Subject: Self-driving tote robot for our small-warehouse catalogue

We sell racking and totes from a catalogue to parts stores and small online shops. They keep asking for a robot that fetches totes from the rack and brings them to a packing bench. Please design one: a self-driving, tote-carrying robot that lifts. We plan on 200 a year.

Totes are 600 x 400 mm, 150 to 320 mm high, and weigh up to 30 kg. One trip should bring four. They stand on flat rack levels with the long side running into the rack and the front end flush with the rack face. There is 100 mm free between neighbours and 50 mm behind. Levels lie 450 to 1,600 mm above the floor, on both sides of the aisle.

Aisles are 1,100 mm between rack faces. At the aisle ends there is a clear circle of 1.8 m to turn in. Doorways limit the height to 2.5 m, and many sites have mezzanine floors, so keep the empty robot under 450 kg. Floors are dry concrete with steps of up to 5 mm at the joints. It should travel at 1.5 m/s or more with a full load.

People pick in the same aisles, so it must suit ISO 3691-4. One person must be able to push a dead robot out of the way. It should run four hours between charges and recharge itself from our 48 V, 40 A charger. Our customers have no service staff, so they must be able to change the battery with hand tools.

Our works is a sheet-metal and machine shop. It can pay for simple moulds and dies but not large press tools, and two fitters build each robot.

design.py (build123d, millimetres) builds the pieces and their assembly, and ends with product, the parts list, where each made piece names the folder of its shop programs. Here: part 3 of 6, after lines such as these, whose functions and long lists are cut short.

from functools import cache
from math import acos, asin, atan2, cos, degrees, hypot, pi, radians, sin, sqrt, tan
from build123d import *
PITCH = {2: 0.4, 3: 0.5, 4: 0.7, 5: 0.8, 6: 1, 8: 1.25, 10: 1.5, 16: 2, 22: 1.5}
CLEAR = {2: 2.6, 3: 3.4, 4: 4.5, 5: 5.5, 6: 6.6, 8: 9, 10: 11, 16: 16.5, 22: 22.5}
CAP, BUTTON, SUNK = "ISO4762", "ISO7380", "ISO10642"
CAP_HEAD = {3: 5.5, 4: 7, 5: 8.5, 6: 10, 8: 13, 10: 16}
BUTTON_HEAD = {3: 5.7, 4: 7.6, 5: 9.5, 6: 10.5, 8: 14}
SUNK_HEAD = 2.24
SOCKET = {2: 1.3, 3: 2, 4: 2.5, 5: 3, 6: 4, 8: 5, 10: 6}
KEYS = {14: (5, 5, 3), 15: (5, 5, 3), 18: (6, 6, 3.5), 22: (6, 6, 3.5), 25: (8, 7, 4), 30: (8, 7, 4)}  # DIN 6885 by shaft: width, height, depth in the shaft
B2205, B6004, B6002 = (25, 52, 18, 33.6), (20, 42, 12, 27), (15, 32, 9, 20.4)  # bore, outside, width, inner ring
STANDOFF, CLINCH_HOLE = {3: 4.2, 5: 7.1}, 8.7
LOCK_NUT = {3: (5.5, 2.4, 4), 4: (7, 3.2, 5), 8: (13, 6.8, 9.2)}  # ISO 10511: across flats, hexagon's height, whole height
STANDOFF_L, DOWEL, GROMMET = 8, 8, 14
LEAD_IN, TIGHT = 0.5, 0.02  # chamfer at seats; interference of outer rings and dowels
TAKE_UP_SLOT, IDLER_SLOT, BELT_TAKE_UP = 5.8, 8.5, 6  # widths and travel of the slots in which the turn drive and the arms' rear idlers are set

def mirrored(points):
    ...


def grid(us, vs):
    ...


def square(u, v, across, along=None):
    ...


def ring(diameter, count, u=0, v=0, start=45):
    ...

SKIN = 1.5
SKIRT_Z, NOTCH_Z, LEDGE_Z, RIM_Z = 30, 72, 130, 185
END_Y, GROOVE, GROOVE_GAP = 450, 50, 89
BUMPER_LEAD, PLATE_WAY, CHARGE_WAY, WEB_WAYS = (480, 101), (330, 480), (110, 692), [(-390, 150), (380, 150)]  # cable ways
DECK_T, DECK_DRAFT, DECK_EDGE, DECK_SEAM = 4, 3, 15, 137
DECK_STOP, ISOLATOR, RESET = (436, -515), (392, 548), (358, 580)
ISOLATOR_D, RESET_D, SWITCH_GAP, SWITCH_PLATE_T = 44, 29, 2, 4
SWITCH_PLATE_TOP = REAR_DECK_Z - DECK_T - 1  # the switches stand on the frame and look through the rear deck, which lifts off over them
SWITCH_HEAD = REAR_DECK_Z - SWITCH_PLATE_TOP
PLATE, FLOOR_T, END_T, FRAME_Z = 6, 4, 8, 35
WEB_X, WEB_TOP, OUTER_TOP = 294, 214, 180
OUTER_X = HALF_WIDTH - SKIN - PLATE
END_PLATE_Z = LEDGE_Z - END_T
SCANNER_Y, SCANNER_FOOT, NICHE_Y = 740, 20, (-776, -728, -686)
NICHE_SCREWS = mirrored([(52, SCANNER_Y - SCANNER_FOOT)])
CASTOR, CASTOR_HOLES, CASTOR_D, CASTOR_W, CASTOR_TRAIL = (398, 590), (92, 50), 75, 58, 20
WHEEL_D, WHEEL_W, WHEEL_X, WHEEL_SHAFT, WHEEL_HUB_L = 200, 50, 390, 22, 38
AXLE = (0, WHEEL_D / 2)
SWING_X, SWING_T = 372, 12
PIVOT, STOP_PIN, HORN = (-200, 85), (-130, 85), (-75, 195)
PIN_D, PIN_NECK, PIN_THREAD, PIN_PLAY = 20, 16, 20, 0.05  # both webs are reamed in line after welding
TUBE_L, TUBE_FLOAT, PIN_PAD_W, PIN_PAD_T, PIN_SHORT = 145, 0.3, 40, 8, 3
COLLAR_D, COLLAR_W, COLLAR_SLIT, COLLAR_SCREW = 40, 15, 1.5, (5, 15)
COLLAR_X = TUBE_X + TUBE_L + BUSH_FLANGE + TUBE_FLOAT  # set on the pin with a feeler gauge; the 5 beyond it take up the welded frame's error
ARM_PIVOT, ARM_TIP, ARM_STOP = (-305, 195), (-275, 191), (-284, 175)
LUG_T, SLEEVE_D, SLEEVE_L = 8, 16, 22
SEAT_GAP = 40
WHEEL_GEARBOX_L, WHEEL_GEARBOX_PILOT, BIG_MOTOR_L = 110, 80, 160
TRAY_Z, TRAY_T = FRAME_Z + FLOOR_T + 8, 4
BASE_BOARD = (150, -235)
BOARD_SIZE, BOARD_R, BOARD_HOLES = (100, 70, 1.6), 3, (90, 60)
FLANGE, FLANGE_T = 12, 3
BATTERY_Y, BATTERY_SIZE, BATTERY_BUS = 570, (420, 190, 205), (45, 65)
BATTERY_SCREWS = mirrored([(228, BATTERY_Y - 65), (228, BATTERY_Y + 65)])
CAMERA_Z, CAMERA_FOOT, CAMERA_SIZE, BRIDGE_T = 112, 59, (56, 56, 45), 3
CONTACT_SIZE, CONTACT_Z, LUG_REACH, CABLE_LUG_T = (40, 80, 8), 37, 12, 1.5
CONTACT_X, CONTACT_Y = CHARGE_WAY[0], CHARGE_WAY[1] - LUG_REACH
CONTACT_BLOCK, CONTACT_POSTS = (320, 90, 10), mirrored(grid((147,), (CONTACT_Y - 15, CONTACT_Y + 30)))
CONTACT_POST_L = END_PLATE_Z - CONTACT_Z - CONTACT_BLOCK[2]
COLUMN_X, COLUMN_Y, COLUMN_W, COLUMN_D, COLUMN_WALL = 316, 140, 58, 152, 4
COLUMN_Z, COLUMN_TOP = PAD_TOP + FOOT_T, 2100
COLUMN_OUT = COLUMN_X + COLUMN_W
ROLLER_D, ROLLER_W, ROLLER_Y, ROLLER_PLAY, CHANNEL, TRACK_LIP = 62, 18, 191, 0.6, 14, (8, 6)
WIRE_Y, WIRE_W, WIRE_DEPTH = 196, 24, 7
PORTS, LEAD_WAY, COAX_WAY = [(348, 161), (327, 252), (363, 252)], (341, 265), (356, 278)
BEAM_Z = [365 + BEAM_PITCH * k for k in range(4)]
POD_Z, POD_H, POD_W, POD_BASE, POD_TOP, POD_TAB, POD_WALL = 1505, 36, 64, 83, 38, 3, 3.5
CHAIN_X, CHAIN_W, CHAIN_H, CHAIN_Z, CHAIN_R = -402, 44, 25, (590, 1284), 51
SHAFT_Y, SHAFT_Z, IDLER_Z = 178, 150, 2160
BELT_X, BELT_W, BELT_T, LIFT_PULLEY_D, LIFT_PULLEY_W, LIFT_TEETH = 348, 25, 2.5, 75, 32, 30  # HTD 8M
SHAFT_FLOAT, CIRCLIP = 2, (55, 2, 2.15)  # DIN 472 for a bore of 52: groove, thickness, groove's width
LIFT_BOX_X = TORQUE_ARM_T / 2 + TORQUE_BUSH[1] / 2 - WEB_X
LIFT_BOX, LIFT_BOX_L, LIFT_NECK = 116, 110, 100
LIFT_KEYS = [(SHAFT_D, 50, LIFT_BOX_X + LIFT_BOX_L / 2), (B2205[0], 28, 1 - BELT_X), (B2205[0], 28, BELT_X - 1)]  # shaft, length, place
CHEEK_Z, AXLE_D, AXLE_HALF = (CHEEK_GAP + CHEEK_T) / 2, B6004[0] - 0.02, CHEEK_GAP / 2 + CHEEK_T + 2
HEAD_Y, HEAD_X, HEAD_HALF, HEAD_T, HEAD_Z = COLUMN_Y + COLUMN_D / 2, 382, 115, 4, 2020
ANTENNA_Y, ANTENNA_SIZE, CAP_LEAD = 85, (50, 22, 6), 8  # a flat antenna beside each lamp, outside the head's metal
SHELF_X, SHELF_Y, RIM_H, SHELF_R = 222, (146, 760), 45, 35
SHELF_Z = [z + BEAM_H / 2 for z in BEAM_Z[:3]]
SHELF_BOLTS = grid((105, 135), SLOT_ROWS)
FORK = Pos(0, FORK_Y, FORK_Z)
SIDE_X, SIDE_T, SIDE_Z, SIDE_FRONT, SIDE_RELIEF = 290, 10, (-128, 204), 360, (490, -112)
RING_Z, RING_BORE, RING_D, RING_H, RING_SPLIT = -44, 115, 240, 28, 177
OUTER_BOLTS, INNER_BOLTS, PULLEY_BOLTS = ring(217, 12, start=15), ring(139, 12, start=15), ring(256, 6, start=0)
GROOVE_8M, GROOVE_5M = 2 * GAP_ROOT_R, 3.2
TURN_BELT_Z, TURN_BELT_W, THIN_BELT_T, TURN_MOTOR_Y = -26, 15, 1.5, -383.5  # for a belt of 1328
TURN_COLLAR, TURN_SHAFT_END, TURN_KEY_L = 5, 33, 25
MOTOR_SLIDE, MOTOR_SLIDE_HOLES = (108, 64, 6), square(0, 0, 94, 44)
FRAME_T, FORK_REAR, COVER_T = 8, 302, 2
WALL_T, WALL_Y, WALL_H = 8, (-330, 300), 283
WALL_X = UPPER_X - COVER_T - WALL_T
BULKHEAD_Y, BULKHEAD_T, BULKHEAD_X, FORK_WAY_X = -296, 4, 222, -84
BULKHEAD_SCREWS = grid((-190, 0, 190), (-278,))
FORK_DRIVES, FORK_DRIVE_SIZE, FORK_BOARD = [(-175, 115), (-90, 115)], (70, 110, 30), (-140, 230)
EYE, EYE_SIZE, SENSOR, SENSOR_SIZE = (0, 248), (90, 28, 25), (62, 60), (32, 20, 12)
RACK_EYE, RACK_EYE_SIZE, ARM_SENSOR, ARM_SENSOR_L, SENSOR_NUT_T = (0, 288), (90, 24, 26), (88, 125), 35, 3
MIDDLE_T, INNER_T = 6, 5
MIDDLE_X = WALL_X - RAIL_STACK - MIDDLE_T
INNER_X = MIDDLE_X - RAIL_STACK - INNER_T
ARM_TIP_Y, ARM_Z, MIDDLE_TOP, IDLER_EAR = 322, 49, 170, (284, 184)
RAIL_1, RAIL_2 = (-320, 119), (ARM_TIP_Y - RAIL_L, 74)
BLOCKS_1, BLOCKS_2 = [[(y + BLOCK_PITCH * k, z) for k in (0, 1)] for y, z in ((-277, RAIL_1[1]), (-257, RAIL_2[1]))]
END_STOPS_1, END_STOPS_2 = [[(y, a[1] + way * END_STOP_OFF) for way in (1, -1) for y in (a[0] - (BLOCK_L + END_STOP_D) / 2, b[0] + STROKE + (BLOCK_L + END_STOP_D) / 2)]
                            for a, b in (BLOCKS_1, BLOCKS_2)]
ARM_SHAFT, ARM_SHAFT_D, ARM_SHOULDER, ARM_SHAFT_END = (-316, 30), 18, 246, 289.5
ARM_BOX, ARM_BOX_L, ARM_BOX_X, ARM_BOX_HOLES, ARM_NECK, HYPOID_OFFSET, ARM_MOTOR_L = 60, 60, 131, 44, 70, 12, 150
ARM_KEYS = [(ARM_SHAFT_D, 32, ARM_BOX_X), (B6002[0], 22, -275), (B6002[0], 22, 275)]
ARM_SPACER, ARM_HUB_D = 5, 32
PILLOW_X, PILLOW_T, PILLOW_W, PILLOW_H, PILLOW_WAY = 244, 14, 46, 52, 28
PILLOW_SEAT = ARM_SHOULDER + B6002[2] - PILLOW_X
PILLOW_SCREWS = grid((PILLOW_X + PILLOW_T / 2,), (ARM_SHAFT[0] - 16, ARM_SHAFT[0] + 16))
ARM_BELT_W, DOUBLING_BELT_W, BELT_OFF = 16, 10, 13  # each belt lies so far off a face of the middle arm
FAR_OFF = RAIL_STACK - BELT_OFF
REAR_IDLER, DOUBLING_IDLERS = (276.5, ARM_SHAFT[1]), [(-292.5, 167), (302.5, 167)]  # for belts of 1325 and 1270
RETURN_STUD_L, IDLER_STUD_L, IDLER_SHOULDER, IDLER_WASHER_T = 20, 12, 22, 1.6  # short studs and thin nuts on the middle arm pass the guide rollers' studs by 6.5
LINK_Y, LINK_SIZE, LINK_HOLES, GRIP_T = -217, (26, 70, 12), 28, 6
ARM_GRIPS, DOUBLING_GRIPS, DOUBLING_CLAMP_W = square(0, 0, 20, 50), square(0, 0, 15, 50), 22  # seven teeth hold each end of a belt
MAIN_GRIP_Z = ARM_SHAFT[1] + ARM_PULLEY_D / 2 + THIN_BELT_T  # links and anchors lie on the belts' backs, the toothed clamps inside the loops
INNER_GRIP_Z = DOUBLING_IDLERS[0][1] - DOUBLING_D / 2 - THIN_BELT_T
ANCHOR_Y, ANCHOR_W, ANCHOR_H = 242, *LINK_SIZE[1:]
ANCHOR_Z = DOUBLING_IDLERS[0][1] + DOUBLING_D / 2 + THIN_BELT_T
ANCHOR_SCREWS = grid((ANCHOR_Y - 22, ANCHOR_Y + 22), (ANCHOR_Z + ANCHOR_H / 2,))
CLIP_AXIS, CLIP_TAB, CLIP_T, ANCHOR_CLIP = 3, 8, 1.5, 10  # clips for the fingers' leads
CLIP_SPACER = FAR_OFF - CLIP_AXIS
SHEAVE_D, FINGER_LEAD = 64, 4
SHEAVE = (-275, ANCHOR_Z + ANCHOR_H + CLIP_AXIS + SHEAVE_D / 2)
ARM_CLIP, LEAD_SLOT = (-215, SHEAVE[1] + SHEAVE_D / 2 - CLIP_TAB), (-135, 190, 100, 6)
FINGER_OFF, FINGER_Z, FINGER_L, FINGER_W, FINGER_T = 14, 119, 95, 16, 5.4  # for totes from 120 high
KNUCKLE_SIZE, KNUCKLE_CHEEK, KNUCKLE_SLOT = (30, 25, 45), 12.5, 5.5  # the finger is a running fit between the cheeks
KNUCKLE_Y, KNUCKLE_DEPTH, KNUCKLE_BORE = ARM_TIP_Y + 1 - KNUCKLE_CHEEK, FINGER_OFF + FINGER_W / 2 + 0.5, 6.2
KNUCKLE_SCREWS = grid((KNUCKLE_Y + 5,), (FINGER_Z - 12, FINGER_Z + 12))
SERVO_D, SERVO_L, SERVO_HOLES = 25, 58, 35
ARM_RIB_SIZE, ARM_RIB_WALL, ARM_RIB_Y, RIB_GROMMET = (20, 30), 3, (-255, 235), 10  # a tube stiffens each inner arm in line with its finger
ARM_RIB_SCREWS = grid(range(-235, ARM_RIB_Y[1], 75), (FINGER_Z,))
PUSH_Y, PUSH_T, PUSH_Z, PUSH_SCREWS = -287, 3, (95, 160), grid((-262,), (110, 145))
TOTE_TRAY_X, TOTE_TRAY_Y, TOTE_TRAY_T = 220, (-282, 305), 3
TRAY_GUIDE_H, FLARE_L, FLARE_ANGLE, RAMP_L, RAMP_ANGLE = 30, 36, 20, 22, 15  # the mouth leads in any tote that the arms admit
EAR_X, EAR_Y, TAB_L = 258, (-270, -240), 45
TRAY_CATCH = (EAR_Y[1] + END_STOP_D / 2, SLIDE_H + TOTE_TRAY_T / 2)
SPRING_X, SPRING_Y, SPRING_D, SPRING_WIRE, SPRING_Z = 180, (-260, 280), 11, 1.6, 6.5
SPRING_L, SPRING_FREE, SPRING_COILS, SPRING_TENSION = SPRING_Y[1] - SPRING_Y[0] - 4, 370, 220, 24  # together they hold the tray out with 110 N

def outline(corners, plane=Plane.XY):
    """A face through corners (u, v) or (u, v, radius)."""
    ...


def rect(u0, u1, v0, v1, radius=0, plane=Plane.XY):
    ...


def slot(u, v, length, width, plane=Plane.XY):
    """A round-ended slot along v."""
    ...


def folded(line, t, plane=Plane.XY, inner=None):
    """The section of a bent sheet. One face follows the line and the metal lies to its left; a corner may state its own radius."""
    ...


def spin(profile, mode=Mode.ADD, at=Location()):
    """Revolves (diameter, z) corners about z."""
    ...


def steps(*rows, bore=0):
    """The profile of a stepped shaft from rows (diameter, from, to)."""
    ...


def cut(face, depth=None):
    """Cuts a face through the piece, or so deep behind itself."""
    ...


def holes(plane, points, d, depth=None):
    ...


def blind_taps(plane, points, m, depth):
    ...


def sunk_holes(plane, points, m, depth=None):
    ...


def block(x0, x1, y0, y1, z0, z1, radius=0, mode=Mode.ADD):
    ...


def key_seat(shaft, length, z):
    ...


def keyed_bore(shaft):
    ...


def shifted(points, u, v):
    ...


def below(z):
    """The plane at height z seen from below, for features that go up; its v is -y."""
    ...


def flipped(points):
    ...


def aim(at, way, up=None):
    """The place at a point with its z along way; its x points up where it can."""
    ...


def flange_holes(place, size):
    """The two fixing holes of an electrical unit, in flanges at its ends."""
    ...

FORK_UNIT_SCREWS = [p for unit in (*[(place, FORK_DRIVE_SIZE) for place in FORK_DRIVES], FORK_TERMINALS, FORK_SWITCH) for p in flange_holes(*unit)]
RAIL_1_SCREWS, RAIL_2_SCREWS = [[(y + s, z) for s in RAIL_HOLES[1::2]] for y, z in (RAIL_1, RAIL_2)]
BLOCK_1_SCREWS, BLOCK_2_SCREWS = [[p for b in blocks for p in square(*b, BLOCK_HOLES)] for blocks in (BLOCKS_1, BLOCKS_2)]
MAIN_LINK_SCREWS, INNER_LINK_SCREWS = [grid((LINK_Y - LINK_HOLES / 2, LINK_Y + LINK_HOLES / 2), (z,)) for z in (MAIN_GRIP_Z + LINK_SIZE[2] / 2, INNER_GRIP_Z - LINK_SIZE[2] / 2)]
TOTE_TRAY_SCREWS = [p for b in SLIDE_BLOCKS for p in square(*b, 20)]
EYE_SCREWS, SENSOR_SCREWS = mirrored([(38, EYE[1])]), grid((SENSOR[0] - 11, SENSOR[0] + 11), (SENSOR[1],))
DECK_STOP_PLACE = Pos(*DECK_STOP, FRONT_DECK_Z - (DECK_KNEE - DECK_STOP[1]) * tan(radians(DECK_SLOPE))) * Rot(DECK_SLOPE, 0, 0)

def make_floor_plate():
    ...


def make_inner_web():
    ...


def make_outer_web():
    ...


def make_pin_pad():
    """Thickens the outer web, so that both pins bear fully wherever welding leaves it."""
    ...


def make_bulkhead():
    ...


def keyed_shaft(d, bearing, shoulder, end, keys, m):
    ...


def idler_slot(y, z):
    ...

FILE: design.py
def make_fork_bulkhead():
    with BuildPart() as wall:
        extrude(folded([(BULKHEAD_Y, WALL_H), (BULKHEAD_Y, 0), (BULKHEAD_Y + 30, 0)], BULKHEAD_T, Plane.YZ), BULKHEAD_X, both=True)
        cut(rect(-28, 28, EYE[1] - 9, EYE[1] + 9, 4, Plane.XZ))
        cut(rect(FORK_WAY_X - 30, FORK_WAY_X + 38, -1, 26, 0, Plane.XZ))  # cable way
        cut(rect(ARM_BOX_X - ARM_BOX_L / 2 - 3, ARM_BOX_X + ARM_BOX_L / 2 + 3, -1, ARM_BOX + 3, 0, Plane.XZ))  # room for the arm gearbox
        holes(Plane.XZ, [SENSOR], 10)
        holes(Plane.XZ, [ARM_SENSOR], 8.4)
        holes(Plane.XY, BULKHEAD_SCREWS, CLEAR[4])
        holes(Plane.XZ, FORK_UNIT_SCREWS, 4)
        holes(Plane.XZ, EYE_SCREWS + SENSOR_SCREWS, CLEAR[3])
        holes(Plane.XZ, square(*FORK_BOARD, *BOARD_HOLES), STANDOFF[3])
    return wall.part


# Arms, fingers and tray
def make_middle_arm():
    with BuildPart() as arm:
        front, (ear_y, ear_z) = BLOCKS_1[0][0] - 33, IDLER_EAR
        tab = [(EAR_Y[1], ARM_Z, 3), (EAR_Y[1], 8, 2), (EAR_Y[1] + TAB_L, 8, 2), (EAR_Y[1] + TAB_L, ARM_Z, 3)]
        knuckle, servo = KNUCKLE_SIZE[2] / 2 + 2.5, SERVO_D / 2 + 4  # the notch in which both lie at home
        half = [(ARM_TIP_Y, knuckle, 2), (KNUCKLE_Y - 10, knuckle, 2), (KNUCKLE_Y - 10, servo, 2), (KNUCKLE_Y - SERVO_L - 6, servo, 8)]
        notch = [(y, FINGER_Z + z, radius) for y, z, radius in flipped(half) + half[::-1]]
        tip = [(ARM_TIP_Y, ear_z, 5), (ear_y, ear_z, 5), (ear_y, MIDDLE_TOP, 4)]
        ear = [(SHEAVE[0] + 33, MIDDLE_TOP, 10), (SHEAVE[0] + 15, SHEAVE[1] + 16, 12), (SHEAVE[0] - 15, SHEAVE[1] + 16, 12), (front, ear_z, 10)]
        extrude(outline([(front, ARM_Z, 5), *tab, (ARM_TIP_Y, ARM_Z, 5), *notch, *tip, *ear], Plane.YZ), MIDDLE_T)
        holes(Plane.YZ, BLOCK_1_SCREWS + MAIN_LINK_SCREWS, CLEAR[4])
        holes(Plane.YZ, RAIL_2_SCREWS + END_STOPS_2 + [TRAY_CATCH], 4)
        holes(Plane.YZ, [DOUBLING_IDLERS[0], SHEAVE], IDLER_SLOT)
        idler_slot(*DOUBLING_IDLERS[1])
    return arm.part


def make_inner_arm():
    with BuildPart() as arm:
        extrude(rect(PUSH_Y - 3, ARM_TIP_Y, ARM_Z, WALL_H + 3, 5, Plane.YZ), INNER_T)
        holes(Plane.YZ, BLOCK_2_SCREWS + INNER_LINK_SCREWS + KNUCKLE_SCREWS, CLEAR[4])
        holes(Plane.YZ, PUSH_SCREWS + ARM_RIB_SCREWS, 4)
        holes(Plane.YZ, [ARM_CLIP], 3)
        cut(slot(*LEAD_SLOT, Plane.YZ))  # the finger's lead lies in it, to pass the belt anchor
    return arm.part


def make_arm_rib():
    """A tube on the inner arm, which lies at x = 0. The finger's lead runs inside it."""
    with BuildPart() as rib:
        (depth, height), (start, end), wall = ARM_RIB_SIZE, ARM_RIB_Y, ARM_RIB_WALL
        block(0, depth, start, end, -height / 2, height / 2)
        cut(rect(wall, depth - wall, wall - height / 2, height / 2 - wall, 0, Plane.XZ))
        holes(Plane.YZ, shifted(ARM_RIB_SCREWS, 0, -FINGER_Z), CLEAR[4])
        holes(Plane.YZ.offset(depth), shifted(ARM_RIB_SCREWS, 0, -FINGER_Z), 9, wall + 1)  # the screws' heads pass the outer wall
        holes(Plane.XY, [(depth / 2, LEAD_SLOT[0])], RIB_GROMMET)
    return rib.part


def make_push_plate():
    with BuildPart() as plate:
        reach = PUSH_Y + 40
        extrude(folded([(-INNER_X, reach), (-INNER_X, PUSH_Y), (INNER_X, PUSH_Y), (INNER_X, reach)], PUSH_T, Plane.XY.offset(PUSH_Z[0])), PUSH_Z[1] - PUSH_Z[0])
        holes(Plane.YZ, PUSH_SCREWS, CLEAR[4])
    return plate.part


def make_arm_shaft():
    return keyed_shaft(ARM_SHAFT_D, B6002, ARM_SHOULDER, ARM_SHAFT_END, ARM_KEYS, 5)


def pillow_outline():
    half, axis = PILLOW_W / 2, ARM_SHAFT[1]
    return outline([(-half, -axis), (half, -axis), (half, PILLOW_H - axis, 12), (-half, PILLOW_H - axis, 12)])


def make_pillow_block():
    with BuildPart() as pillow:
        extrude(pillow_outline(), -PILLOW_T)
        holes(Plane.XY, [(0, 0)], B6002[1] - TIGHT, PILLOW_SEAT)
        holes(Plane.XY, [(0, 0)], PILLOW_WAY)
        Cone((B6002[1] - TIGHT) / 2, (B6002[1] - TIGHT) / 2 + LEAD_IN, LEAD_IN, align=(Align.CENTER, Align.CENTER, Align.MAX), mode=Mode.SUBTRACT)
        blind_taps(Plane.XZ.offset(ARM_SHAFT[1]), [(y - ARM_SHAFT[0], -PILLOW_T / 2) for x, y in PILLOW_SCREWS], 5, 12)
    return pillow.part


def link_bar(off, grips):
    """Ties an arm plate, at x = 0, to a belt that lies on z = 0, so far off the plate."""
    with BuildPart() as bar:
        width, length, height = LINK_SIZE
        block(0, width, -length / 2, length / 2, -height, 0)
        holes(Plane.XY, shifted(grips, off, 0), CLEAR[3])
        blind_taps(Plane((0, 0, -height / 2), x_dir=(0, 1, 0), z_dir=(-1, 0, 0)), grid((-LINK_HOLES / 2, LINK_HOLES / 2), (0,)), 4, 11)
    return bar.part


def make_belt_link():
    return link_bar(BELT_OFF, ARM_GRIPS)


def make_doubling_link():
    return link_bar(FAR_OFF, DOUBLING_GRIPS)


def make_belt_anchor():
    """Reaches from the wall, at x = 0, over the middle arm to the doubling belt, which it meets at z = 0. The inner arm passes 4 from its end."""
    with BuildPart() as anchor:
        belt = MIDDLE_X - BELT_OFF - WALL_X
        block(belt - DOUBLING_CLAMP_W / 2, 0, -ANCHOR_W / 2, ANCHOR_W / 2, 0, ANCHOR_H)
        holes(Plane.XY, shifted(DOUBLING_GRIPS, belt, 0), CLEAR[3])
        blind_taps(Plane.XY.offset(ANCHOR_H), grid((belt + CLIP_TAB,), (-ANCHOR_CLIP, ANCHOR_CLIP)), 3, 7)
        blind_taps(Plane.YZ, shifted(ANCHOR_SCREWS, -ANCHOR_Y, -ANCHOR_Z), 4, 10)
    return anchor.part


def make_knuckle():
    """Carries the finger servo; its outer cheek takes the pull of the tote, its inner cheek the finger's tail. The inner arm lies at x = 0."""
    with BuildPart() as knuckle:
        width, length, height = KNUCKLE_SIZE
        block(0, width, 0, length, -height / 2, height / 2)
        cut(rect(-1, KNUCKLE_DEPTH, KNUCKLE_CHEEK, KNUCKLE_CHEEK + KNUCKLE_SLOT))
        holes(Plane.XZ, [(FINGER_OFF, 0)], KNUCKLE_BORE)
        holes(Plane.XZ, grid((FINGER_OFF,), (-SERVO_HOLES / 2, SERVO_HOLES / 2)), 3, KNUCKLE_CHEEK + 1)
        blind_taps(Plane((0, 0, 0), x_dir=(0, 1, 0), z_dir=(-1, 0, 0)), shifted(KNUCKLE_SCREWS, -KNUCKLE_Y, -FINGER_Z), 4, 10)
    return knuckle.part


def finger_hole():
    """The D that takes the servo's shaft, with play enough for the finger to lean on the cheeks."""
    with BuildSketch() as hole:
        Circle(3.05)
        split(bisect_by=Plane.XZ.offset(-2.55))
    return hole.face()


def make_finger(t=FINGER_T):
    with BuildPart() as finger:
        extrude(slot(0, FINGER_W / 4 - FINGER_L / 2, FINGER_L + FINGER_W / 2, FINGER_W), t / 2, both=True)
        cut(finger_hole())
    return finger.part

def make_tote_tray():
    with BuildPart() as tray:
        (y0, y1), x, t, start = TOTE_TRAY_Y, TOTE_TRAY_X, TOTE_TRAY_T, EAR_Y[1] + 20
        knee, throat = y1 - RAMP_L, y1 - FLARE_L
        half = [(x - 10, y0), (x - 10, EAR_Y[0], 3), (EAR_X, EAR_Y[0], 3), (EAR_X, EAR_Y[1], 3), (x - 10, EAR_Y[1], 3), (x - 10, knee - 5)]
        extrude(outline([*half, *[(-u, *v) for u, *v in half[::-1]]]), t)
        extrude(folded([(knee - 8, 0), (knee, 0), (y1, -RAMP_L * tan(radians(RAMP_ANGLE)))], t, Plane.YZ), x - 10, both=True)
        guide = extrude(folded([(x - 15, 0), (x, 0), (x, TRAY_GUIDE_H)], t, Plane.XZ.offset(-start)), start - throat + 15)
        flare = extrude(folded([(x, throat - 20), (x, throat), (x + FLARE_L * tan(radians(FLARE_ANGLE)), y1)], t, Plane.XY.offset(3 * t)), TRAY_GUIDE_H - 3 * t)
        mirror([guide, flare], about=Plane.YZ)
        sunk_holes(Plane.XY.offset(t), TOTE_TRAY_SCREWS, 3)
        holes(Plane.XY, mirrored([(SPRING_X, SPRING_Y[0])]), 3)
    return tray.part


def make_tray_spring():
    with BuildPart() as spring:
        spin(steps((SPRING_D, 0, SPRING_L), bore=SPRING_D - 2 * SPRING_WIRE))
    return spring.part


# Standard parts
@cache
def make_screw(standard, m, length):
    with BuildPart() as screw:
        if standard == CAP:
            top, head = m, [(m, 0), (CAP_HEAD[m], 0), (CAP_HEAD[m], 0.9 * m), (0.9 * CAP_HEAD[m], m)]
        elif standard == BUTTON:
            top, head = 0.55 * m, [(m, 0), (BUTTON_HEAD[m], 0), (BUTTON_HEAD[m], 0.1 * m), (0.72 * BUTTON_HEAD[m], 0.4 * m), (0.45 * BUTTON_HEAD[m], 0.55 * m)]
        else:
            top, head = 0, [(m, m * (1 - SUNK_HEAD) / 2), (SUNK_HEAD * m, 0)]
        spin([(0, -length), (0.8 * m, -length), (m, 0.1 * m - length), *head, (0, top)])
        with BuildSketch(Plane.XY.offset(top)):
            RegularPolygon(SOCKET[m] / 2, 6, major_radius=False)
        extrude(amount=-0.4 * m, mode=Mode.SUBTRACT)
    return screw.part


def make_hex_bolt(m, length, across, height):
    with BuildPart() as bolt:
        with BuildSketch():
            RegularPolygon(across / 2, 6, major_radius=False)
        extrude(amount=height)
        spin([(0, -length), (0.8 * m, -length), (m, 0.1 * m - length), (m, 0), (0, 0)])
    return bolt.part


def make_tapping_screw(d, length):
    with BuildPart() as screw:
        spin([(0, -length), (d, d - length), (d, 0), (1.9 * d, 0), (1.9 * d, 0.7 * d, 0.4 * d), (0, 0.7 * d)])
    return screw.part


def make_nut(m, across, height):
    with BuildPart() as nut:
        with BuildSketch():
            RegularPolygon(across / 2, 6, major_radius=False)
            Circle(m / 2, mode=Mode.SUBTRACT)
        extrude(amount=height)
    return nut.part


def make_round(*rows, bore=0):
    """A washer, bush, spacer, dowel, buffer or bearing ring from rows (diameter, from, to)."""
    with BuildPart() as part:
        spin(steps(*rows, bore=bore))
    return part.part


def make_inner_ring(bearing):
    return make_round((bearing[3], 0, bearing[2]), bore=bearing[0])


def make_outer_ring(bearing):
    return make_round((bearing[1], 0, bearing[2]), bore=bearing[3] + 0.1)


def make_key(shaft, length):
    with BuildPart() as key:
        width, height, depth = KEYS[shaft]
        extrude(slot(0, 0, length, width, Plane.YZ.offset(shaft / 2 - depth)), height)
    return key.part


def make_buffer(d, length, m, stud):
    return make_round((m, -stud, 0), (d, 0, length))


def make_circlip():
    with BuildPart() as clip:  # DIN 472
        spin(steps((CIRCLIP[0], 0, CIRCLIP[1]), bore=46))
        cut(rect(0, CIRCLIP[0], -8, 8))
        holes(Plane.XY, grid((22.5,), (-11, 11)), 2.5)
    return clip.part


def make_clamp_collar():
    """Slit along y and drawn shut on its pin by a screw along x."""
    with BuildPart() as collar:
        seat, y = COLLAR_SCREW
        spin(steps((COLLAR_D, 0, COLLAR_W), bore=PIN_D - PIN_PLAY))
        cut(rect(-COLLAR_SLIT / 2, COLLAR_SLIT / 2, 0, COLLAR_D))
        for d, floor in ((6, -COLLAR_D), (CLEAR[6], 0), (CAP_HEAD[6] + 0.5, seat)):
            holes(Plane.YZ.offset(COLLAR_D), [(y, COLLAR_W / 2)], d, COLLAR_D - floor)
    return collar.part


def make_spring_post():
    with BuildPart() as post:
        spin(steps((3, -TOTE_TRAY_T, 0), (7, 0, 0.9), (4, 0.9, 11)))
        holes(Plane.YZ, [(0, SPRING_Z)], 2)
    return post.part


def make_flanged_screw(m, length, flange, t):
    with BuildPart() as screw:  # ISO 7380-2
        add(make_screw(BUTTON, m, length))
        spin(steps((flange, 0, t), bore=m))
    return screw.part


def make_lock_nut(m):
    with BuildPart() as nut:
        across, hexagon, height = LOCK_NUT[m]
        add(make_nut(m, across, hexagon))
        spin([(m, hexagon), (0.94 * across, hexagon), (0.8 * across, height), (m, height)])
    return nut.part


def make_slot_nut():
    with BuildPart() as nut:
        extrude(outline([(8, 0), (8, -2.6), (4.4, -6.2), (-4.4, -6.2), (-8, -2.6), (-8, 0)], Plane.XZ), 10, both=True)
        holes(Plane.XY, [(0, 0)], 5)
    return nut.part


# Servo gearmotors: a motor with brake and encoder on a planetary gearbox
def rotor_steps(size, length, shaft, reach, gap=0.0):
    """From the encoder's disc over the brake's disc and the magnets to the shaft; with gap, the room for them."""
    journal = shaft + gap / 5
    rows = [(0.4 * size + 2 * gap, 8 - length - gap, 11 - length + gap), (journal, 11 - length + gap, 30 - length - gap), (0.7 * size + 2 * gap, 30 - length - gap, 36 - length + gap),
            (journal, 36 - length + gap, 55 - length - gap), (0.5 * size + 2 * gap, 55 - length - gap, -22 + gap), (journal, -22 + gap, reach)]
    return steps(*rows)


def make_servo(size, pilot, shaft, length):
    with BuildPart() as motor:
        half = size / 2
        block(-half, half, -half, half, -10, 0, 5)
        extrude(outline([(a * half, b * half) for a, b in ((1, -0.6), (1, 0.6), (0.6, 1), (-0.6, 1), (-1, 0.6), (-1, -0.6), (-0.6, -1), (0.6, -1))]), 20 - length)
        spin(steps((0.85 * size, -length, 20 - length)))
        spin(steps((pilot, 0, 3)))
        for z in (-45, 32 - length):  # power and encoder sockets
            block(half - 1, half + 10, -10, 10, z - 9, z + 9, 2)
        spin(rotor_steps(size, length, shaft, 3, 0.5), Mode.SUBTRACT)
    return motor.part


def make_rotor(motor, length, reach):
    with BuildPart() as rotor:
        spin(rotor_steps(motor[0], length, motor[2], reach))
    return rotor.part


def make_planetary_case(size, length, pilot, shaft, motor, taps, m):
    """The output face lies at z = 0; motor is its flange, pilot and shaft."""
    with BuildPart() as case:
        block(-size / 2, size / 2, -size / 2, size / 2, -12, 0, 6)
        spin(steps((size - 2, 10 - length, -12), (pilot, -12, 3)))
        block(-motor[0] / 2, motor[0] / 2, -motor[0] / 2, motor[0] / 2, -length, 10 - length, 5)
        spin(steps((motor[1], -length, 3 - length), (motor[2] + 1, 3 - length, 30 - length), (0.62 * size + 0.2, 30 - length, -13.9), (shaft + 3.1, -13.9, 3)), Mode.SUBTRACT)
        holes(Plane.XY, taps, m, 12)
    return case.part


def make_planetary_output(size, length, shaft, collar, end, key, m):
    with BuildPart() as output:
        spin(steps((0.62 * size, 30.5 - length, -14), (shaft + 3, -14, collar), (shaft, collar, end)))
        key_seat(shaft, key, (collar + end) / 2)
        holes(Plane.XY.offset(end), [(0, 0)], m, 2.5 * m)
    return output.part


def make_angle_case(size, length, neck, bore, motor, taps, m, tapped_face, offset=0):
    """The hollow output lies along z from 0 to length, the motor along x; a hypoid's motor lies so far off toward y."""
    with BuildPart() as case:
        block(-size / 2, size / 2, -size / 2, size / 2, 0, length, 5)
        inlet = Pos(0, offset, length / 2) * Rot(0, 90, 0)
        spin(steps((motor[0] - 2, size / 2, neck - 10)), at=inlet)
        extrude(inlet * rect(-motor[0] / 2, motor[0] / 2, -motor[0] / 2, motor[0] / 2, 5, Plane.XY.offset(neck - 10)), 10)
        spin(steps((motor[2] + 1, 0, neck - 3), (motor[1], neck - 3, neck)), Mode.SUBTRACT, inlet)
        spin(steps((bore + 12.1, 0, 0.3 * length - 0.1), (0.62 * size + 0.2, 0.3 * length - 0.1, 0.7 * length + 0.1), (bore + 12.1, 0.7 * length + 0.1, length)), Mode.SUBTRACT)
        holes(tapped_face, taps, m, 1.8 * m)
    return case.part


def make_hollow_output(size, length, bore):
    with BuildPart() as output:
        spin(steps((bore + 12, 1, 0.3 * length), (0.62 * size, 0.3 * length, 0.7 * length), (bore + 12, 0.7 * length, length - 1)))
        keyed_bore(bore)
    return output.part


def make_finger_servo():
    with BuildPart() as servo:
        spin(steps((SERVO_D - 3, -SERVO_L, 10 - SERVO_L), (SERVO_D, 10 - SERVO_L, 0)))
        block(-22, 22, -13, 13, -3, 0, 6)
        holes(Plane.XY, [(0, 0)], 6.06, 10)
        holes(Plane.XY, grid((-SERVO_HOLES / 2, SERVO_HOLES / 2), (0,)), CLEAR[3])
    return servo.part


def make_finger_shaft():
    with BuildPart() as shaft:
        spin(steps((6, -10, KNUCKLE_SIZE[1] - 1)))
        block(2.5, 4, -4, 4, KNUCKLE_CHEEK - 0.5, KNUCKLE_SIZE[1], mode=Mode.SUBTRACT)
    return shaft.part


# Wheels, castors and absorbers
def make_wheel_hub():
    with BuildPart() as hub:
        rim = WHEEL_D - 30
        spin([(0, 0), (50, 0), (54, 12), (rim - 16, 12), (rim - 12, 0), (rim, 0), (rim, WHEEL_W), (rim - 12, WHEEL_W), (rim - 16, 20), (54, 20), (50, WHEEL_HUB_L), (0, WHEEL_HUB_L)])
        keyed_bore(WHEEL_SHAFT)
    return hub.part


def make_tyre():
    with BuildPart() as tyre:
        spin([(WHEEL_D - 30, 0), (WHEEL_D, 0, 4), (WHEEL_D, WHEEL_W, 4), (WHEEL_D - 30, WHEEL_W)])
    return tyre.part


def make_castor_plate():
    with BuildPart() as plate:
        across, along = CASTOR_HOLES
        block(-across / 2 - 10, across / 2 + 10, -along / 2 - 10, along / 2 + 10, -PLATE, 0, 9)
        spin(steps((66, -18, -PLATE)))
        holes(Plane.XY, square(0, 0, across, along), CLEAR[8])
    return plate.part


def make_castor_fork():
    with BuildPart() as fork:
        axle = CASTOR_D / 2 - END_PLATE_Z
        spin(steps((66, -28, -18)))
        extrude(outline([(-28, -28), (28, -28), (CASTOR_TRAIL + 16, axle - 14, 12), (CASTOR_TRAIL - 16, axle - 14, 12)], Plane.YZ), 6, both=True)
        holes(Plane.YZ, [(CASTOR_TRAIL, axle)], 12.1)
    return fork.part


def make_castor_wheel():
    with BuildPart() as wheel:
        half = [(12, 6.5), (CASTOR_D, 6.5, 4), (CASTOR_D, CASTOR_W / 2, 4), (50, CASTOR_W / 2), (46, CASTOR_W / 2 - 4), (0, CASTOR_W / 2 - 4)]
        spin(half + flipped(half)[::-1])
    return wheel.part


def absorber_end(rows):
    with BuildPart() as end:
        spin(steps((SLEEVE_D + 10, 0.2 - SLEEVE_L / 2, SLEEVE_L / 2 - 0.2)), at=Rot(90, 0, 0))
        spin(steps((12, SLEEVE_D / 2 + 2, SEAT_GAP - 4), (42, SEAT_GAP - 4, SEAT_GAP), *rows))
        holes(Plane.XZ, [(0, 0)], SLEEVE_D + 0.06)
        if rows[0][0] > 12:
            holes(Plane.XY.offset(rows[0][2]), [(0, 0)], 10.06, 70)
    return end.part


def make_absorber_body():
    return absorber_end([(25, SEAT_GAP, 125)])


def make_absorber_rod():
    return absorber_end([(10, SEAT_GAP, 120)])


# Belts, pulleys and rails
def make_belt(d1, d2, distance, width, t):
    """The belt's back round two pulleys, the second one along x."""
    with BuildPart() as belt:  # its teeth are left off, and an open length is drawn closed under its clamp
        lean = asin((d1 - d2) / 2 / distance)
        for grow, mode in ((t, Mode.ADD), (0, Mode.SUBTRACT)):
            a, b = d1 / 2 + grow, d2 / 2 + grow
            p, q = [[(x + r * sin(lean), side * r * cos(lean), 0) for side in (1, -1)] for x, r in ((0, a), (distance, b))]
            loop = Wire([Edge.make_three_point_arc(p[0], (-a, 0, 0), p[1]), Edge.make_line(p[1], q[1]), Edge.make_three_point_arc(q[1], (distance + b, 0, 0), q[0]), Edge.make_line(q[0], p[0])])
            extrude(Face(loop), width / 2, both=True, mode=mode)
    return belt.part


def make_pulley(d, face, teeth, groove, bore, hub=None, flange=1.0, keyed=True):
    """A flanged timing pulley about the middle of its belt; the hub (diameter, length) lies toward -z."""
    with BuildPart() as pulley:
        spin(steps((d, -face / 2, face / 2)))
        holes(Plane.XY, ring(d - 0.35 * groove, teeth), groove)
        for side in (1, -1):
            spin(steps((d + 1.5 * groove, side * face / 2, side * (face / 2 + flange))))
        if hub:
            spin(steps((hub[0], -face / 2 - flange - hub[1], -face / 2)))
        if keyed:
            keyed_bore(bore)
        else:
            holes(Plane.XY, [(0, 0)], bore)
    return pulley.part


def make_lift_idler():
    with BuildPart() as idler:
        half, seat = LIFT_PULLEY_W / 2, B6004[1] - TIGHT
        add(make_pulley(LIFT_PULLEY_D, LIFT_PULLEY_W - 4, LIFT_TEETH, GROOVE_8M, B6004[1] - 6, flange=2, keyed=False))
        for side in (1, -1):
            spin([(d, side * z) for d, z in ((0, half), (seat + 1, half), (seat, half - LEAD_IN), (seat, half - B6004[2]), (0, half - B6004[2]))], Mode.SUBTRACT)
    return idler.part


def make_sheave():
    with BuildPart() as sheave:
        groove = FINGER_LEAD / 2 + 0.3
        half = [(8.06, 6), (SHEAVE_D + 8, 6), (SHEAVE_D + 8, groove + 1), (SHEAVE_D - FINGER_LEAD, groove, 1.5)]
        spin(half + flipped(half)[::-1])
    return sheave.part


def make_cable_clip():
    """Lies on z = 0 and grips a lead that runs along y."""
    with BuildPart() as clip:
        extrude(outline([(-CLIP_AXIS, 0, 2.5), (CLIP_TAB + 4, 0), (CLIP_TAB + 4, CLIP_T), (CLIP_AXIS, CLIP_T), (CLIP_AXIS, 2 * CLIP_AXIS, 2.5), (-CLIP_AXIS, 2 * CLIP_AXIS, 2.5)], Plane.XZ), 4, both=True)
        holes(Plane.XZ, [(0, CLIP_AXIS)], FINGER_LEAD)
        holes(Plane.XY, [(CLIP_TAB, 0)], CLEAR[3])
    return clip.part


def make_idler_stud(off, belt, journal, length):
    """Carries a flanged pulley for a belt of that width, so far off the plate."""
    with BuildPart() as stud:
        near, far = off - belt / 2 - 2, off + belt / 2 + 2
        spin(steps((8, -length, 0), (IDLER_SHOULDER, 0, near - 1.5), (journal + 3, near - 1.5, near - 0.1), (journal, near - 0.1, far + 0.1), (journal + 3, far + 0.1, far + 3)))
        with BuildSketch(Plane.XY.offset(far + 3)):
            RegularPolygon(2.5, 6, major_radius=False)
        extrude(amount=-3, mode=Mode.SUBTRACT)
    return stud.part


def make_belt_clamp(belt, t, width, length, height, taps, m, play=0.5):
    """A clamp plate that lies on z = 0 and takes the belt, which runs along y, in its groove."""
    with BuildPart() as clamp:  # the groove's teeth, which grip the belt's, are left off
        block(-width / 2, width / 2, -length / 2, length / 2, 0, height, 2)
        cut(rect(-belt / 2 - play, belt / 2 + play, -1, t, 0, Plane.XZ))
        holes(Plane.XY, taps, m)
    return clamp.part


def make_rail(length, width, height, positions, hole, bore, grip):
    with BuildPart() as rail:
        half = [(width / 2, 0), (width / 2, 0.45 * height), (width / 2 - 1.2, 0.6 * height), (width / 2, 0.75 * height), (width / 2, height)]
        extrude(outline([*half, *[(-x, z) for x, z in half[::-1]]], Plane.XZ), -length)
        holes(Plane.XY, grid((0,), positions), hole)
        holes(Plane.XY.offset(height), grid((0,), positions), bore, height - grip)
    return rail.part


def make_rail_block(length, width, stack, rail_w, rail_h, pitch, m, depth):
    with BuildPart() as runner:
        block(-width / 2, width / 2, -length / 2, length / 2, 0.29 * rail_h, stack)
        half = [(rail_w / 2 + 0.03, 0), (rail_w / 2 + 0.03, 0.45 * rail_h), (rail_w / 2 - 1.15, 0.6 * rail_h), (rail_w / 2 + 0.03, 0.75 * rail_h), (rail_w / 2 + 0.03, rail_h + 0.03)]
        cut(outline([*half, *[(-x, z) for x, z in half[::-1]]], Plane.XZ))
        holes(Plane.XY.offset(stack), square(0, 0, pitch), m, depth)
    return runner.part


def make_roller():
    with BuildPart() as roller:  # the radial and the side roller are drawn as one with their stud
        gap = COLUMN_X - SIDE_X - SIDE_T
        tread = gap - TRACK_LIP[0] + 0.5
        spin([(0, -SIDE_T - 10), (16, -SIDE_T - 10), (16, 0), (34, 0), (34, tread), (ROLLER_D, tread, 1), (ROLLER_D, tread + ROLLER_W, 1), (0, tread + ROLLER_W)])
        extrude(slot(0, gap + CHANNEL - 9.1, 18.01, 18, Plane.XZ), 6, both=True)
    return roller.part


def make_turn_outer_ring():
    with BuildPart() as race:
        spin([(RING_SPLIT + 1, 0), (RING_D, 0), (RING_D, RING_H), (RING_SPLIT + 1, RING_H), (RING_SPLIT + 1, 22), (RING_SPLIT + 17, 14), (RING_SPLIT + 1, 6)])
        holes(Plane.XY, OUTER_BOLTS, CLEAR[8])
        holes(Plane.XY.offset(RING_H), OUTER_BOLTS, 14, 9)
    return race.part


def make_turn_inner_ring():
    with BuildPart() as race:
        spin([(RING_BORE, 0), (RING_SPLIT - 1, 0), (RING_SPLIT - 1, 5.1), (RING_SPLIT + 16.8, 14), (RING_SPLIT - 1, 22.9), (RING_SPLIT - 1, RING_H), (RING_BORE, RING_H)])
        holes(Plane.XY, INNER_BOLTS, 8)
    return race.part


# Electrical units
def make_unit(size, fins=0, m=4):
    """A case with a fixing flange at each end and two rows of sockets on top."""
    with BuildPart() as unit:
        x, y, z = size[0] / 2, size[1] / 2, size[2]
        block(-x, x, -y, y, 0, z - 8, 2)
        block(-min(x, 20), min(x, 20), -y - FLANGE, y + FLANGE, 0, FLANGE_T, 3)
        for end in (1, -1):
            block(-0.8 * x, 0.8 * x, end * (y - 3), end * (y - 15), z - 8, z)
        for k in range(fins):
            middle = (k - (fins - 1) / 2) * 2 * x / fins
            block(middle - 1, middle + 1, 20 - y, y - 20, z - 8, z)
        holes(Plane.XY, flange_holes((0, 0), size), CLEAR[m])
    return unit.part


def make_battery():
    with BuildPart() as battery:
        x, y, z = BATTERY_SIZE[0] / 2, BATTERY_SIZE[1] / 2, BATTERY_SIZE[2]
        block(-x, x, -y, y, 0, z, 10)
        block(-x - 32, x + 32, 15 - y, y - 15, 0, 4, 6)
        block(x, x + 22, -25, 25, z - 75, z - 45, 3)  # power socket
        block(-40, 40, y, y + 32, z - 85, z - 55, 3)  # charging socket
        block(BATTERY_BUS[0] - 10, BATTERY_BUS[0] + 10, -y - 10, -y, BATTERY_BUS[1] - 10, BATTERY_BUS[1] + 10, 3)  # CAN socket
        holes(Plane.XY, shifted(BATTERY_SCREWS, 0, -BATTERY_Y), CLEAR[8])
    return battery.part


def make_contact_post():
    with BuildPart() as post:
        add(make_hex_bolt(6, END_T, 10, CONTACT_POST_L))
        holes(Plane.XY.offset(CONTACT_POST_L), [(0, 0)], 6, 14)
    return post.part


def make_cable_lug():
    with BuildPart() as lug:
        extrude(slot(0, LUG_REACH / 2 - 1, LUG_REACH + 12, 13), CABLE_LUG_T)
        spin(steps((8, 0, 18)), at=Pos(0, LUG_REACH))
        holes(Plane.XY, [(0, 0)], 6.4)
    return lug.part


def make_floor_camera():
    with BuildPart() as camera:
        add(make_unit(CAMERA_SIZE, m=3))
        spin(steps((38, -14, 0)))  # lens with its ring light
    return camera.part


def make_scanner():
    with BuildPart() as scanner:
        block(-62, 62, -8, 32, 0, 4, 6)
        spin([(0, 0), (78, 0), (78, 12), (62, 12), (74, 46), (76, 46), (76, 58, 4), (0, 58)])
        holes(Plane.XY, mirrored([(NICHE_SCREWS[0][0], SCANNER_FOOT)]), CLEAR[5])
    return scanner.part


def make_case(size, taps, m, depth):
    """A small sensor or lamp that stands on z = 0, with tapped holes in that face."""
    with BuildPart() as case:
        block(-size[0] / 2, size[0] / 2, -size[1] / 2, size[1] / 2, 0, size[2], 3)
        holes(below(0), taps, m, depth)
    return case.part


def make_bolted_case(size, points, m):
    with BuildPart() as case:
        block(-size[0] / 2, size[0] / 2, -size[1] / 2, size[1] / 2, 0, size[2], 2)
        holes(Plane.XY, points, CLEAR[m])
    return case.part


def make_stop_knob():
    with BuildPart() as knob:
        spin([(0, 10), (22, 10), (22, 17), (40, 19), (40, 27, 3), (24, 30), (0, 30)])
    return knob.part


def make_isolator():
    with BuildPart() as isolator:
        top = SWITCH_HEAD + 8
        spin(steps((22, -18, 0), (ISOLATOR_D, 0, top)))
        block(-6, 6, 1 - ISOLATOR_D / 2, ISOLATOR_D / 2 - 1, top, top + 10, 5)
    return isolator.part


def make_panel_switch(d, cap, height):
    """A button, key switch or socket for a hole of 22; its bezel stands through the deck."""
    return make_round((22, -30, 0), (d, 0, SWITCH_HEAD + 4), (cap, SWITCH_HEAD + 4, SWITCH_HEAD + height))


def make_antenna():
    with BuildPart() as antenna:
        length, width, height = ANTENNA_SIZE
        block(-width / 2, width / 2, -length / 2, length / 2, 0, height, 4)
    return antenna.part


def make_chain_run():
    with BuildPart() as chain:  # only the fixed run; the loop from its foot up to the carriage is left out
        block(-CHAIN_W / 2, CHAIN_W / 2, -CHAIN_H, 0, *CHAIN_Z)
        cut(rect(4 - CHAIN_W / 2, CHAIN_W / 2 - 4, 3 - CHAIN_H, -3))
        for z in range(CHAIN_Z[0] + 30, CHAIN_Z[1] - 10, 30):
            block(4 - CHAIN_W / 2, CHAIN_W / 2 - 4, -CHAIN_H, 1 - CHAIN_H, z - 4, z + 4, mode=Mode.SUBTRACT)
    return chain.part


def make_chain_end(low, high):
    with BuildPart() as end:
        block(-CHAIN_W / 2, CHAIN_W / 2, -CHAIN_H, 0, low, high)
        cut(rect(4 - CHAIN_W / 2, CHAIN_W / 2 - 4, 3 - CHAIN_H, -3))
        holes(Plane.XZ, grid((-12, 12), (0,)), CLEAR[4])
        holes(Plane.XZ.offset(CHAIN_H), grid((-12, 12), (0,)), 9, 4)
    return end.part


# Places
UP, DOWN, LEFT, RIGHT, FORE, AFT = (0, 0, 1), (0, 0, -1), (1, 0, 0), (-1, 0, 0), (0, -1, 0), (0, 1, 0)
HALF_TURN = Rot(0, 0, 180)
PLACES, MIDDLES, FASTENERS = {}, {}, {}


def fit(name, piece, places):
    PLACES[name], MIDDLES[name] = places, Pos(piece.bounding_box(optimal=False).center())
    return [place * piece for place in places]


def screws(name, standard, m, length, places):
    FASTENERS[name] = {"bought": f"{standard} M{m}x{length}"}
    return fit(name, make_screw(standard, m, length), places)


def pair(x, t=0, y=0, z=0):
    """A flat piece of thickness t, on the left at x and opposite."""
    return [Pos(x, y, z), Pos(-x - t, y, z)]


def turned(y=0, z=0, x=0):
    """A piece and its copy, turned half round."""
    return [Pos(x, y, z), Pos(-x, y, z) * HALF_TURN]


def overturned(z, t, x=0, y=0):
    """A piece and its copy, turned over about y."""
    return [Pos(x, y, z), Pos(-x, y, z + t) * Rot(0, 180, 0)]


def both_ends(*places):
    return [end * place for end in (HALF_TURN, Pos()) for place in places]


def level(z, points, way=UP):
    return [aim((x, y, z), way) for x, y in points]


def flank(x, points, way=1):
    """On both sides, pointing outward (1) or inward (-1)."""
    return [aim((side * x, y, z), (side * way, 0, 0)) for side in (1, -1) for y, z in points]


def inward(x, points):
    """On both sides, pointing inward, with y kept."""
    return [aim((side * x, y, z), (-side, 0, 0), (0, 0, side)) for side in (1, -1) for y, z in points]


def facing(y, points, way=FORE):
    return [aim((x, y, z), way, LEFT) for x, z in points]


def on_fork(places):
    return [FORK * place for place in places]


def on_head(places):
    return [head * place for head in turned(HEAD_Y) for place in places]


# Names of copies, steps of assembly, threads and cables
def of(*names, side=0):
    """The copies of these pieces; with side, those on the left (1) or on the right (-1). "Pin 1 3" names copies by number."""
    copies = []
    for given in names:
        numbers = [int(word) for word in given.split() if word.isdigit()]
        name = " ".join(word for word in given.split() if not word.isdigit())
        copies += [f"{name}-{k}" for k, place in enumerate(PLACES[name], 1) if (place * MIDDLES[name]).position.X * side >= 0 and k in (numbers or [k])]
    return copies


def place_of(copy):
    name, number = copy.rsplit("-", 1)
    return PLACES[name][int(number) - 1]


def axis_of(copy, way=1):
    return [round(way * c, 4) + 0.0 for c in Plane(place_of(copy)).z_dir]


def put(way, travel, *names, side=0):
    return [{"put": of(*names, side=side), "from": list(way), "travel": travel}]


def along(path, *names, side=0):
    return [{"put": of(*names, side=side), "path": [list(move) for move in path]}]


def each(way, travel, *names, side=0):
    return [step for name in names for step in put(way, travel, name, side=side)]


def axially(travel, *names, side=0):
    """Each copy comes from where its own z points, or from the opposite side if travel is negative; like ways share a step."""
    order = []
    for name in names:
        ways = {}
        for copy in of(name, side=side):
            ways.setdefault(tuple(axis_of(copy, 1 if travel > 0 else -1)), []).append(copy)
        order += [{"put": copies, "from": list(way), "travel": abs(travel)} for way, copies in ways.items()]
    return order


def group(name, steps, *path):
    """Built aside, then brought in along a path, which runs from its place outward."""
    return [{"group": name, "steps": steps}, {"put": ["@" + name], "path": [list(move) for move in path]}]


def wound(*names, side=0):
    return [{"put": of(*names, side=side), "in_place": "threaded"}]


def threads(m, points, start, end, male=False):
    return [{"male": male, "d": m, "pitch": PITCH[m], "from": [x, y, start], "to": [x, y, end]} for x, y in points]


def stud(m, start, end):
    return threads(m, [(0, 0)], start, end, True)


def cable(d, *corners, colour="black", bend=3.5):
    """From corner to corner in bends of so many diameters. A corner is (x, y, z), then its body if that is not the frame."""
    corners = [corner for corner, before in zip(corners, (None, *corners)) if corner != before]
    points = [Vector(*corner[:3]) for corner in corners]
    legs = [b - a for a, b in zip(points, points[1:])]
    through = []
    for k, (corner, point) in enumerate(zip(corners, points)):
        a, b = legs[max(k - 1, 0)], legs[min(k, len(legs) - 1)]
        reach = min(bend * d * tan(radians(a.get_angle(b)) / 2), a.length * (0.49 + 0.5 * (k == 1)), b.length * (0.49 + 0.5 * (k == len(legs) - 1)))
        for leg, way in ((a, -1), (b, 1)) if reach > 0.01 else ((b, 0),):
            through.append([(*corner, "frame")[3], [round(c, 1) for c in point + leg.normalized() * (way * reach)], [round(c, 3) for c in leg.normalized()]])
    return {"d": d, "finish": f"{colour} rubber", "through": through}


if __name__ == "__main__":
    web_out, skirt_in = WEB_X + PLATE, OUTER_X + PLATE
    wheel_boxes = flank(SWING_X, [AXLE])
    wheel_motors = flank(SWING_X - WHEEL_GEARBOX_L, [AXLE])
    wheel_collar = WHEEL_X - SWING_X
    eye_x = SWING_X - SLEEVE_L / 2
    strut = Vector(0, ARM_TIP[0] - HORN[0], ARM_TIP[1] - HORN[1]).normalized()
    strut_ends = [[aim((side * eye_x, *end), tuple(strut * way), (0, -strut.Z, strut.Y)) for side in (1, -1)] for end, way in ((HORN, 1), (ARM_TIP, -1))]
    castors = both_ends(*pair(CASTOR[0], 0, CASTOR[1], END_PLATE_Z))
    castor_axles = [c * aim((0, CASTOR_TRAIL, CASTOR_D / 2 - END_PLATE_Z), LEFT) for c in castors]
    shaft, idlers = (SHAFT_Y, SHAFT_Z), (SHAFT_Y, IDLER_Z)
    lift_motor = aim((LIFT_KEYS[0][2], SHAFT_Y + LIFT_NECK, SHAFT_Z), FORE)
    idler_bearings = [aim((side * BELT_X + x, *idlers), LEFT) for side in (1, -1) for x in (-LIFT_PULLEY_W / 2, LIFT_PULLEY_W / 2 - B6004[2])]
    cheeks = [(side * BELT_X + way * CHEEK_Z, SHAFT_Y) for side in (1, -1) for way in (-1, 1)]
    pods = flank(COLUMN_OUT + SKIN, [(WIRE_Y, POD_Z)])
    stop_buttons = [DECK_STOP_PLACE, *[pod * Pos(0, 0, POD_H) for pod in pods]]
    (isolator, rescue), (reset, release) = [level(SWITCH_PLATE_TOP, mirrored([place])) for place in (ISOLATOR, RESET)]
    switch_nuts = [place * Pos(0, 0, -DECK_T) for place in stop_buttons] + [place * Pos(0, 0, -SWITCH_PLATE_T) for place in (isolator, reset, rescue, release)]
    collars = flank(COLLAR_X, [PIVOT])
    corner_x, corner_y = SHELF_X - SHELF_R, SHELF_Y[1] - SHELF_R
    shelf_bolts = [p for z in BEAM_Z[:3] for p in shifted(mirrored(SHELF_BOLTS), 0, z)]
    shelf_corners = [Pos(side * corner_x, corner_y, z) * Rot(0, 0, 45 - 45 * side) for z in SHELF_Z for side in (1, -1)]
    grommets = [*level(LEDGE_Z, flipped([PLATE_WAY]) + [PLATE_WAY]), *flank(OUTER_X, mirrored([BUMPER_LEAD]), -1)[:2], *level(WEB_TOP, mirrored([LEAD_WAY]), DOWN),
                *level(COLUMN_TOP + HEAD_T, mirrored([LEAD_WAY])), *level(LEDGE_Z, mirrored([CHARGE_WAY])),
                *level(WEB_TOP, mirrored([COAX_WAY]), DOWN), *level(COLUMN_TOP + HEAD_T, mirrored([COAX_WAY]))]
    contacts, contact_top = mirrored([(CONTACT_X, CONTACT_Y)]), CONTACT_Z + CONTACT_BLOCK[2]
    torque_arm = aim((LIFT_BOX_X, *shaft), RIGHT, AFT)
    deck_top = TRAY_Z + TRAY_T
    boards = [Pos(*BASE_BOARD, TRAY_Z + STANDOFF_L), FORK * aim((FORK_BOARD[0], BULKHEAD_Y + BULKHEAD_T - STANDOFF_L, FORK_BOARD[1]), FORE, LEFT)]
    board_holes = [board * Pos(*p) for board in boards for p in square(0, 0, *BOARD_HOLES)]
    turn_box = FORK * aim((0, TURN_MOTOR_Y, MOTOR_SLIDE[2]), DOWN, RIGHT)
    belt_z = TURN_BELT_Z + TURN_BELT_W / 2
    pinion, pinion_hub = MOTOR_SLIDE[2] - belt_z, (26, TURN_SHAFT_END + 1 - TURN_COLLAR - TURN_BELT_W - 4)
    slide_screws = on_fork(level(-FRAME_T, shifted(MOTOR_SLIDE_HOLES, 0, TURN_MOTOR_Y), DOWN))
    arm_box = FORK * aim((ARM_BOX_X - ARM_BOX_L / 2, *ARM_SHAFT), LEFT)
    arm_motor_y = ARM_SHAFT[0] - HYPOID_OFFSET
    arm_motor = FORK * aim((ARM_BOX_X, arm_motor_y, ARM_SHAFT[1] + ARM_NECK), DOWN)
    main_belt_x, doubling_belt_x = WALL_X - FAR_OFF, MIDDLE_X - BELT_OFF
    arm_hub = (ARM_HUB_D, main_belt_x - ARM_BELT_W / 2 - 2 - ARM_SPACER - ARM_SHOULDER - B6002[2])

    main_links = [place * Rot(180, 0, 0) for place in on_fork(turned(LINK_Y, MAIN_GRIP_Z, MIDDLE_X + MIDDLE_T))]
    inner_links = on_fork(turned(LINK_Y, INNER_GRIP_Z, INNER_X + INNER_T))
    main_grips, inner_grips = [[link * Pos(off, 0) for link in links] for links, off in ((main_links, BELT_OFF), (inner_links, FAR_OFF))]
    anchor_grips = on_fork(level(ANCHOR_Z, mirrored([(doubling_belt_x, ANCHOR_Y)]), DOWN))
    link_screws = [grip * aim((*p, -LINK_SIZE[2]), DOWN) for grips, points in ((main_grips, ARM_GRIPS), (inner_grips, DOUBLING_GRIPS)) for grip in grips for p in points]
    return_studs, idler_studs = on_fork(flank(WALL_X, [REAR_IDLER], -1)), on_fork(flank(MIDDLE_X, DOUBLING_IDLERS, -1))
    idler_washers = on_fork(flank(WALL_X + WALL_T, [REAR_IDLER]) + flank(MIDDLE_X + MIDDLE_T, DOUBLING_IDLERS) + flank(MIDDLE_X + MIDDLE_T, [SHEAVE]))
    idler_nuts = [place * Pos(0, 0, IDLER_WASHER_T) for place in idler_washers]
    sheave_studs = on_fork(flank(MIDDLE_X, [SHEAVE], -1))
    rib_grommets = on_fork(level(FINGER_Z + ARM_RIB_SIZE[1] / 2, mirrored([(INNER_X + INNER_T + ARM_RIB_SIZE[0] / 2, LEAD_SLOT[0])])))
    anchor_clips = on_fork(turned(ANCHOR_Y - ANCHOR_CLIP, ANCHOR_Z + ANCHOR_H, doubling_belt_x))
    arm_clips = on_fork([aim((side * (INNER_X + INNER_T + CLIP_SPACER), ARM_CLIP[0], ARM_CLIP[1] + CLIP_TAB), (side, 0, 0), DOWN) for side in (1, -1)])
    servos = on_fork([aim((x, KNUCKLE_Y, FINGER_Z), AFT) for x, y in mirrored([(INNER_X + INNER_T + FINGER_OFF, 0)])])
    rails = on_fork(inward(WALL_X, [RAIL_1]) + inward(MIDDLE_X, [RAIL_2]))
    runners = on_fork(inward(WALL_X, BLOCKS_1) + inward(MIDDLE_X, BLOCKS_2))

    assembly = Compound(children=[
        # Welded frame
        *fit("Floor plate", make_floor_plate(), [Pos(0, 0, FRAME_Z)]),  # Floor plate
        *fit("Inner web", make_inner_web(), pair(WEB_X, PLATE)),  # Inner web
        *fit("Bulkhead", make_bulkhead(), both_ends(Pos(0, END_Y))),  # Bulkhead
        *fit("Outer web", make_outer_web(), pair(OUTER_X, PLATE)),  # Outer web
        *fit("Pin pad", make_pin_pad(), pair(OUTER_X - PIN_PAD_T, PIN_PAD_T)),  # Pin pad
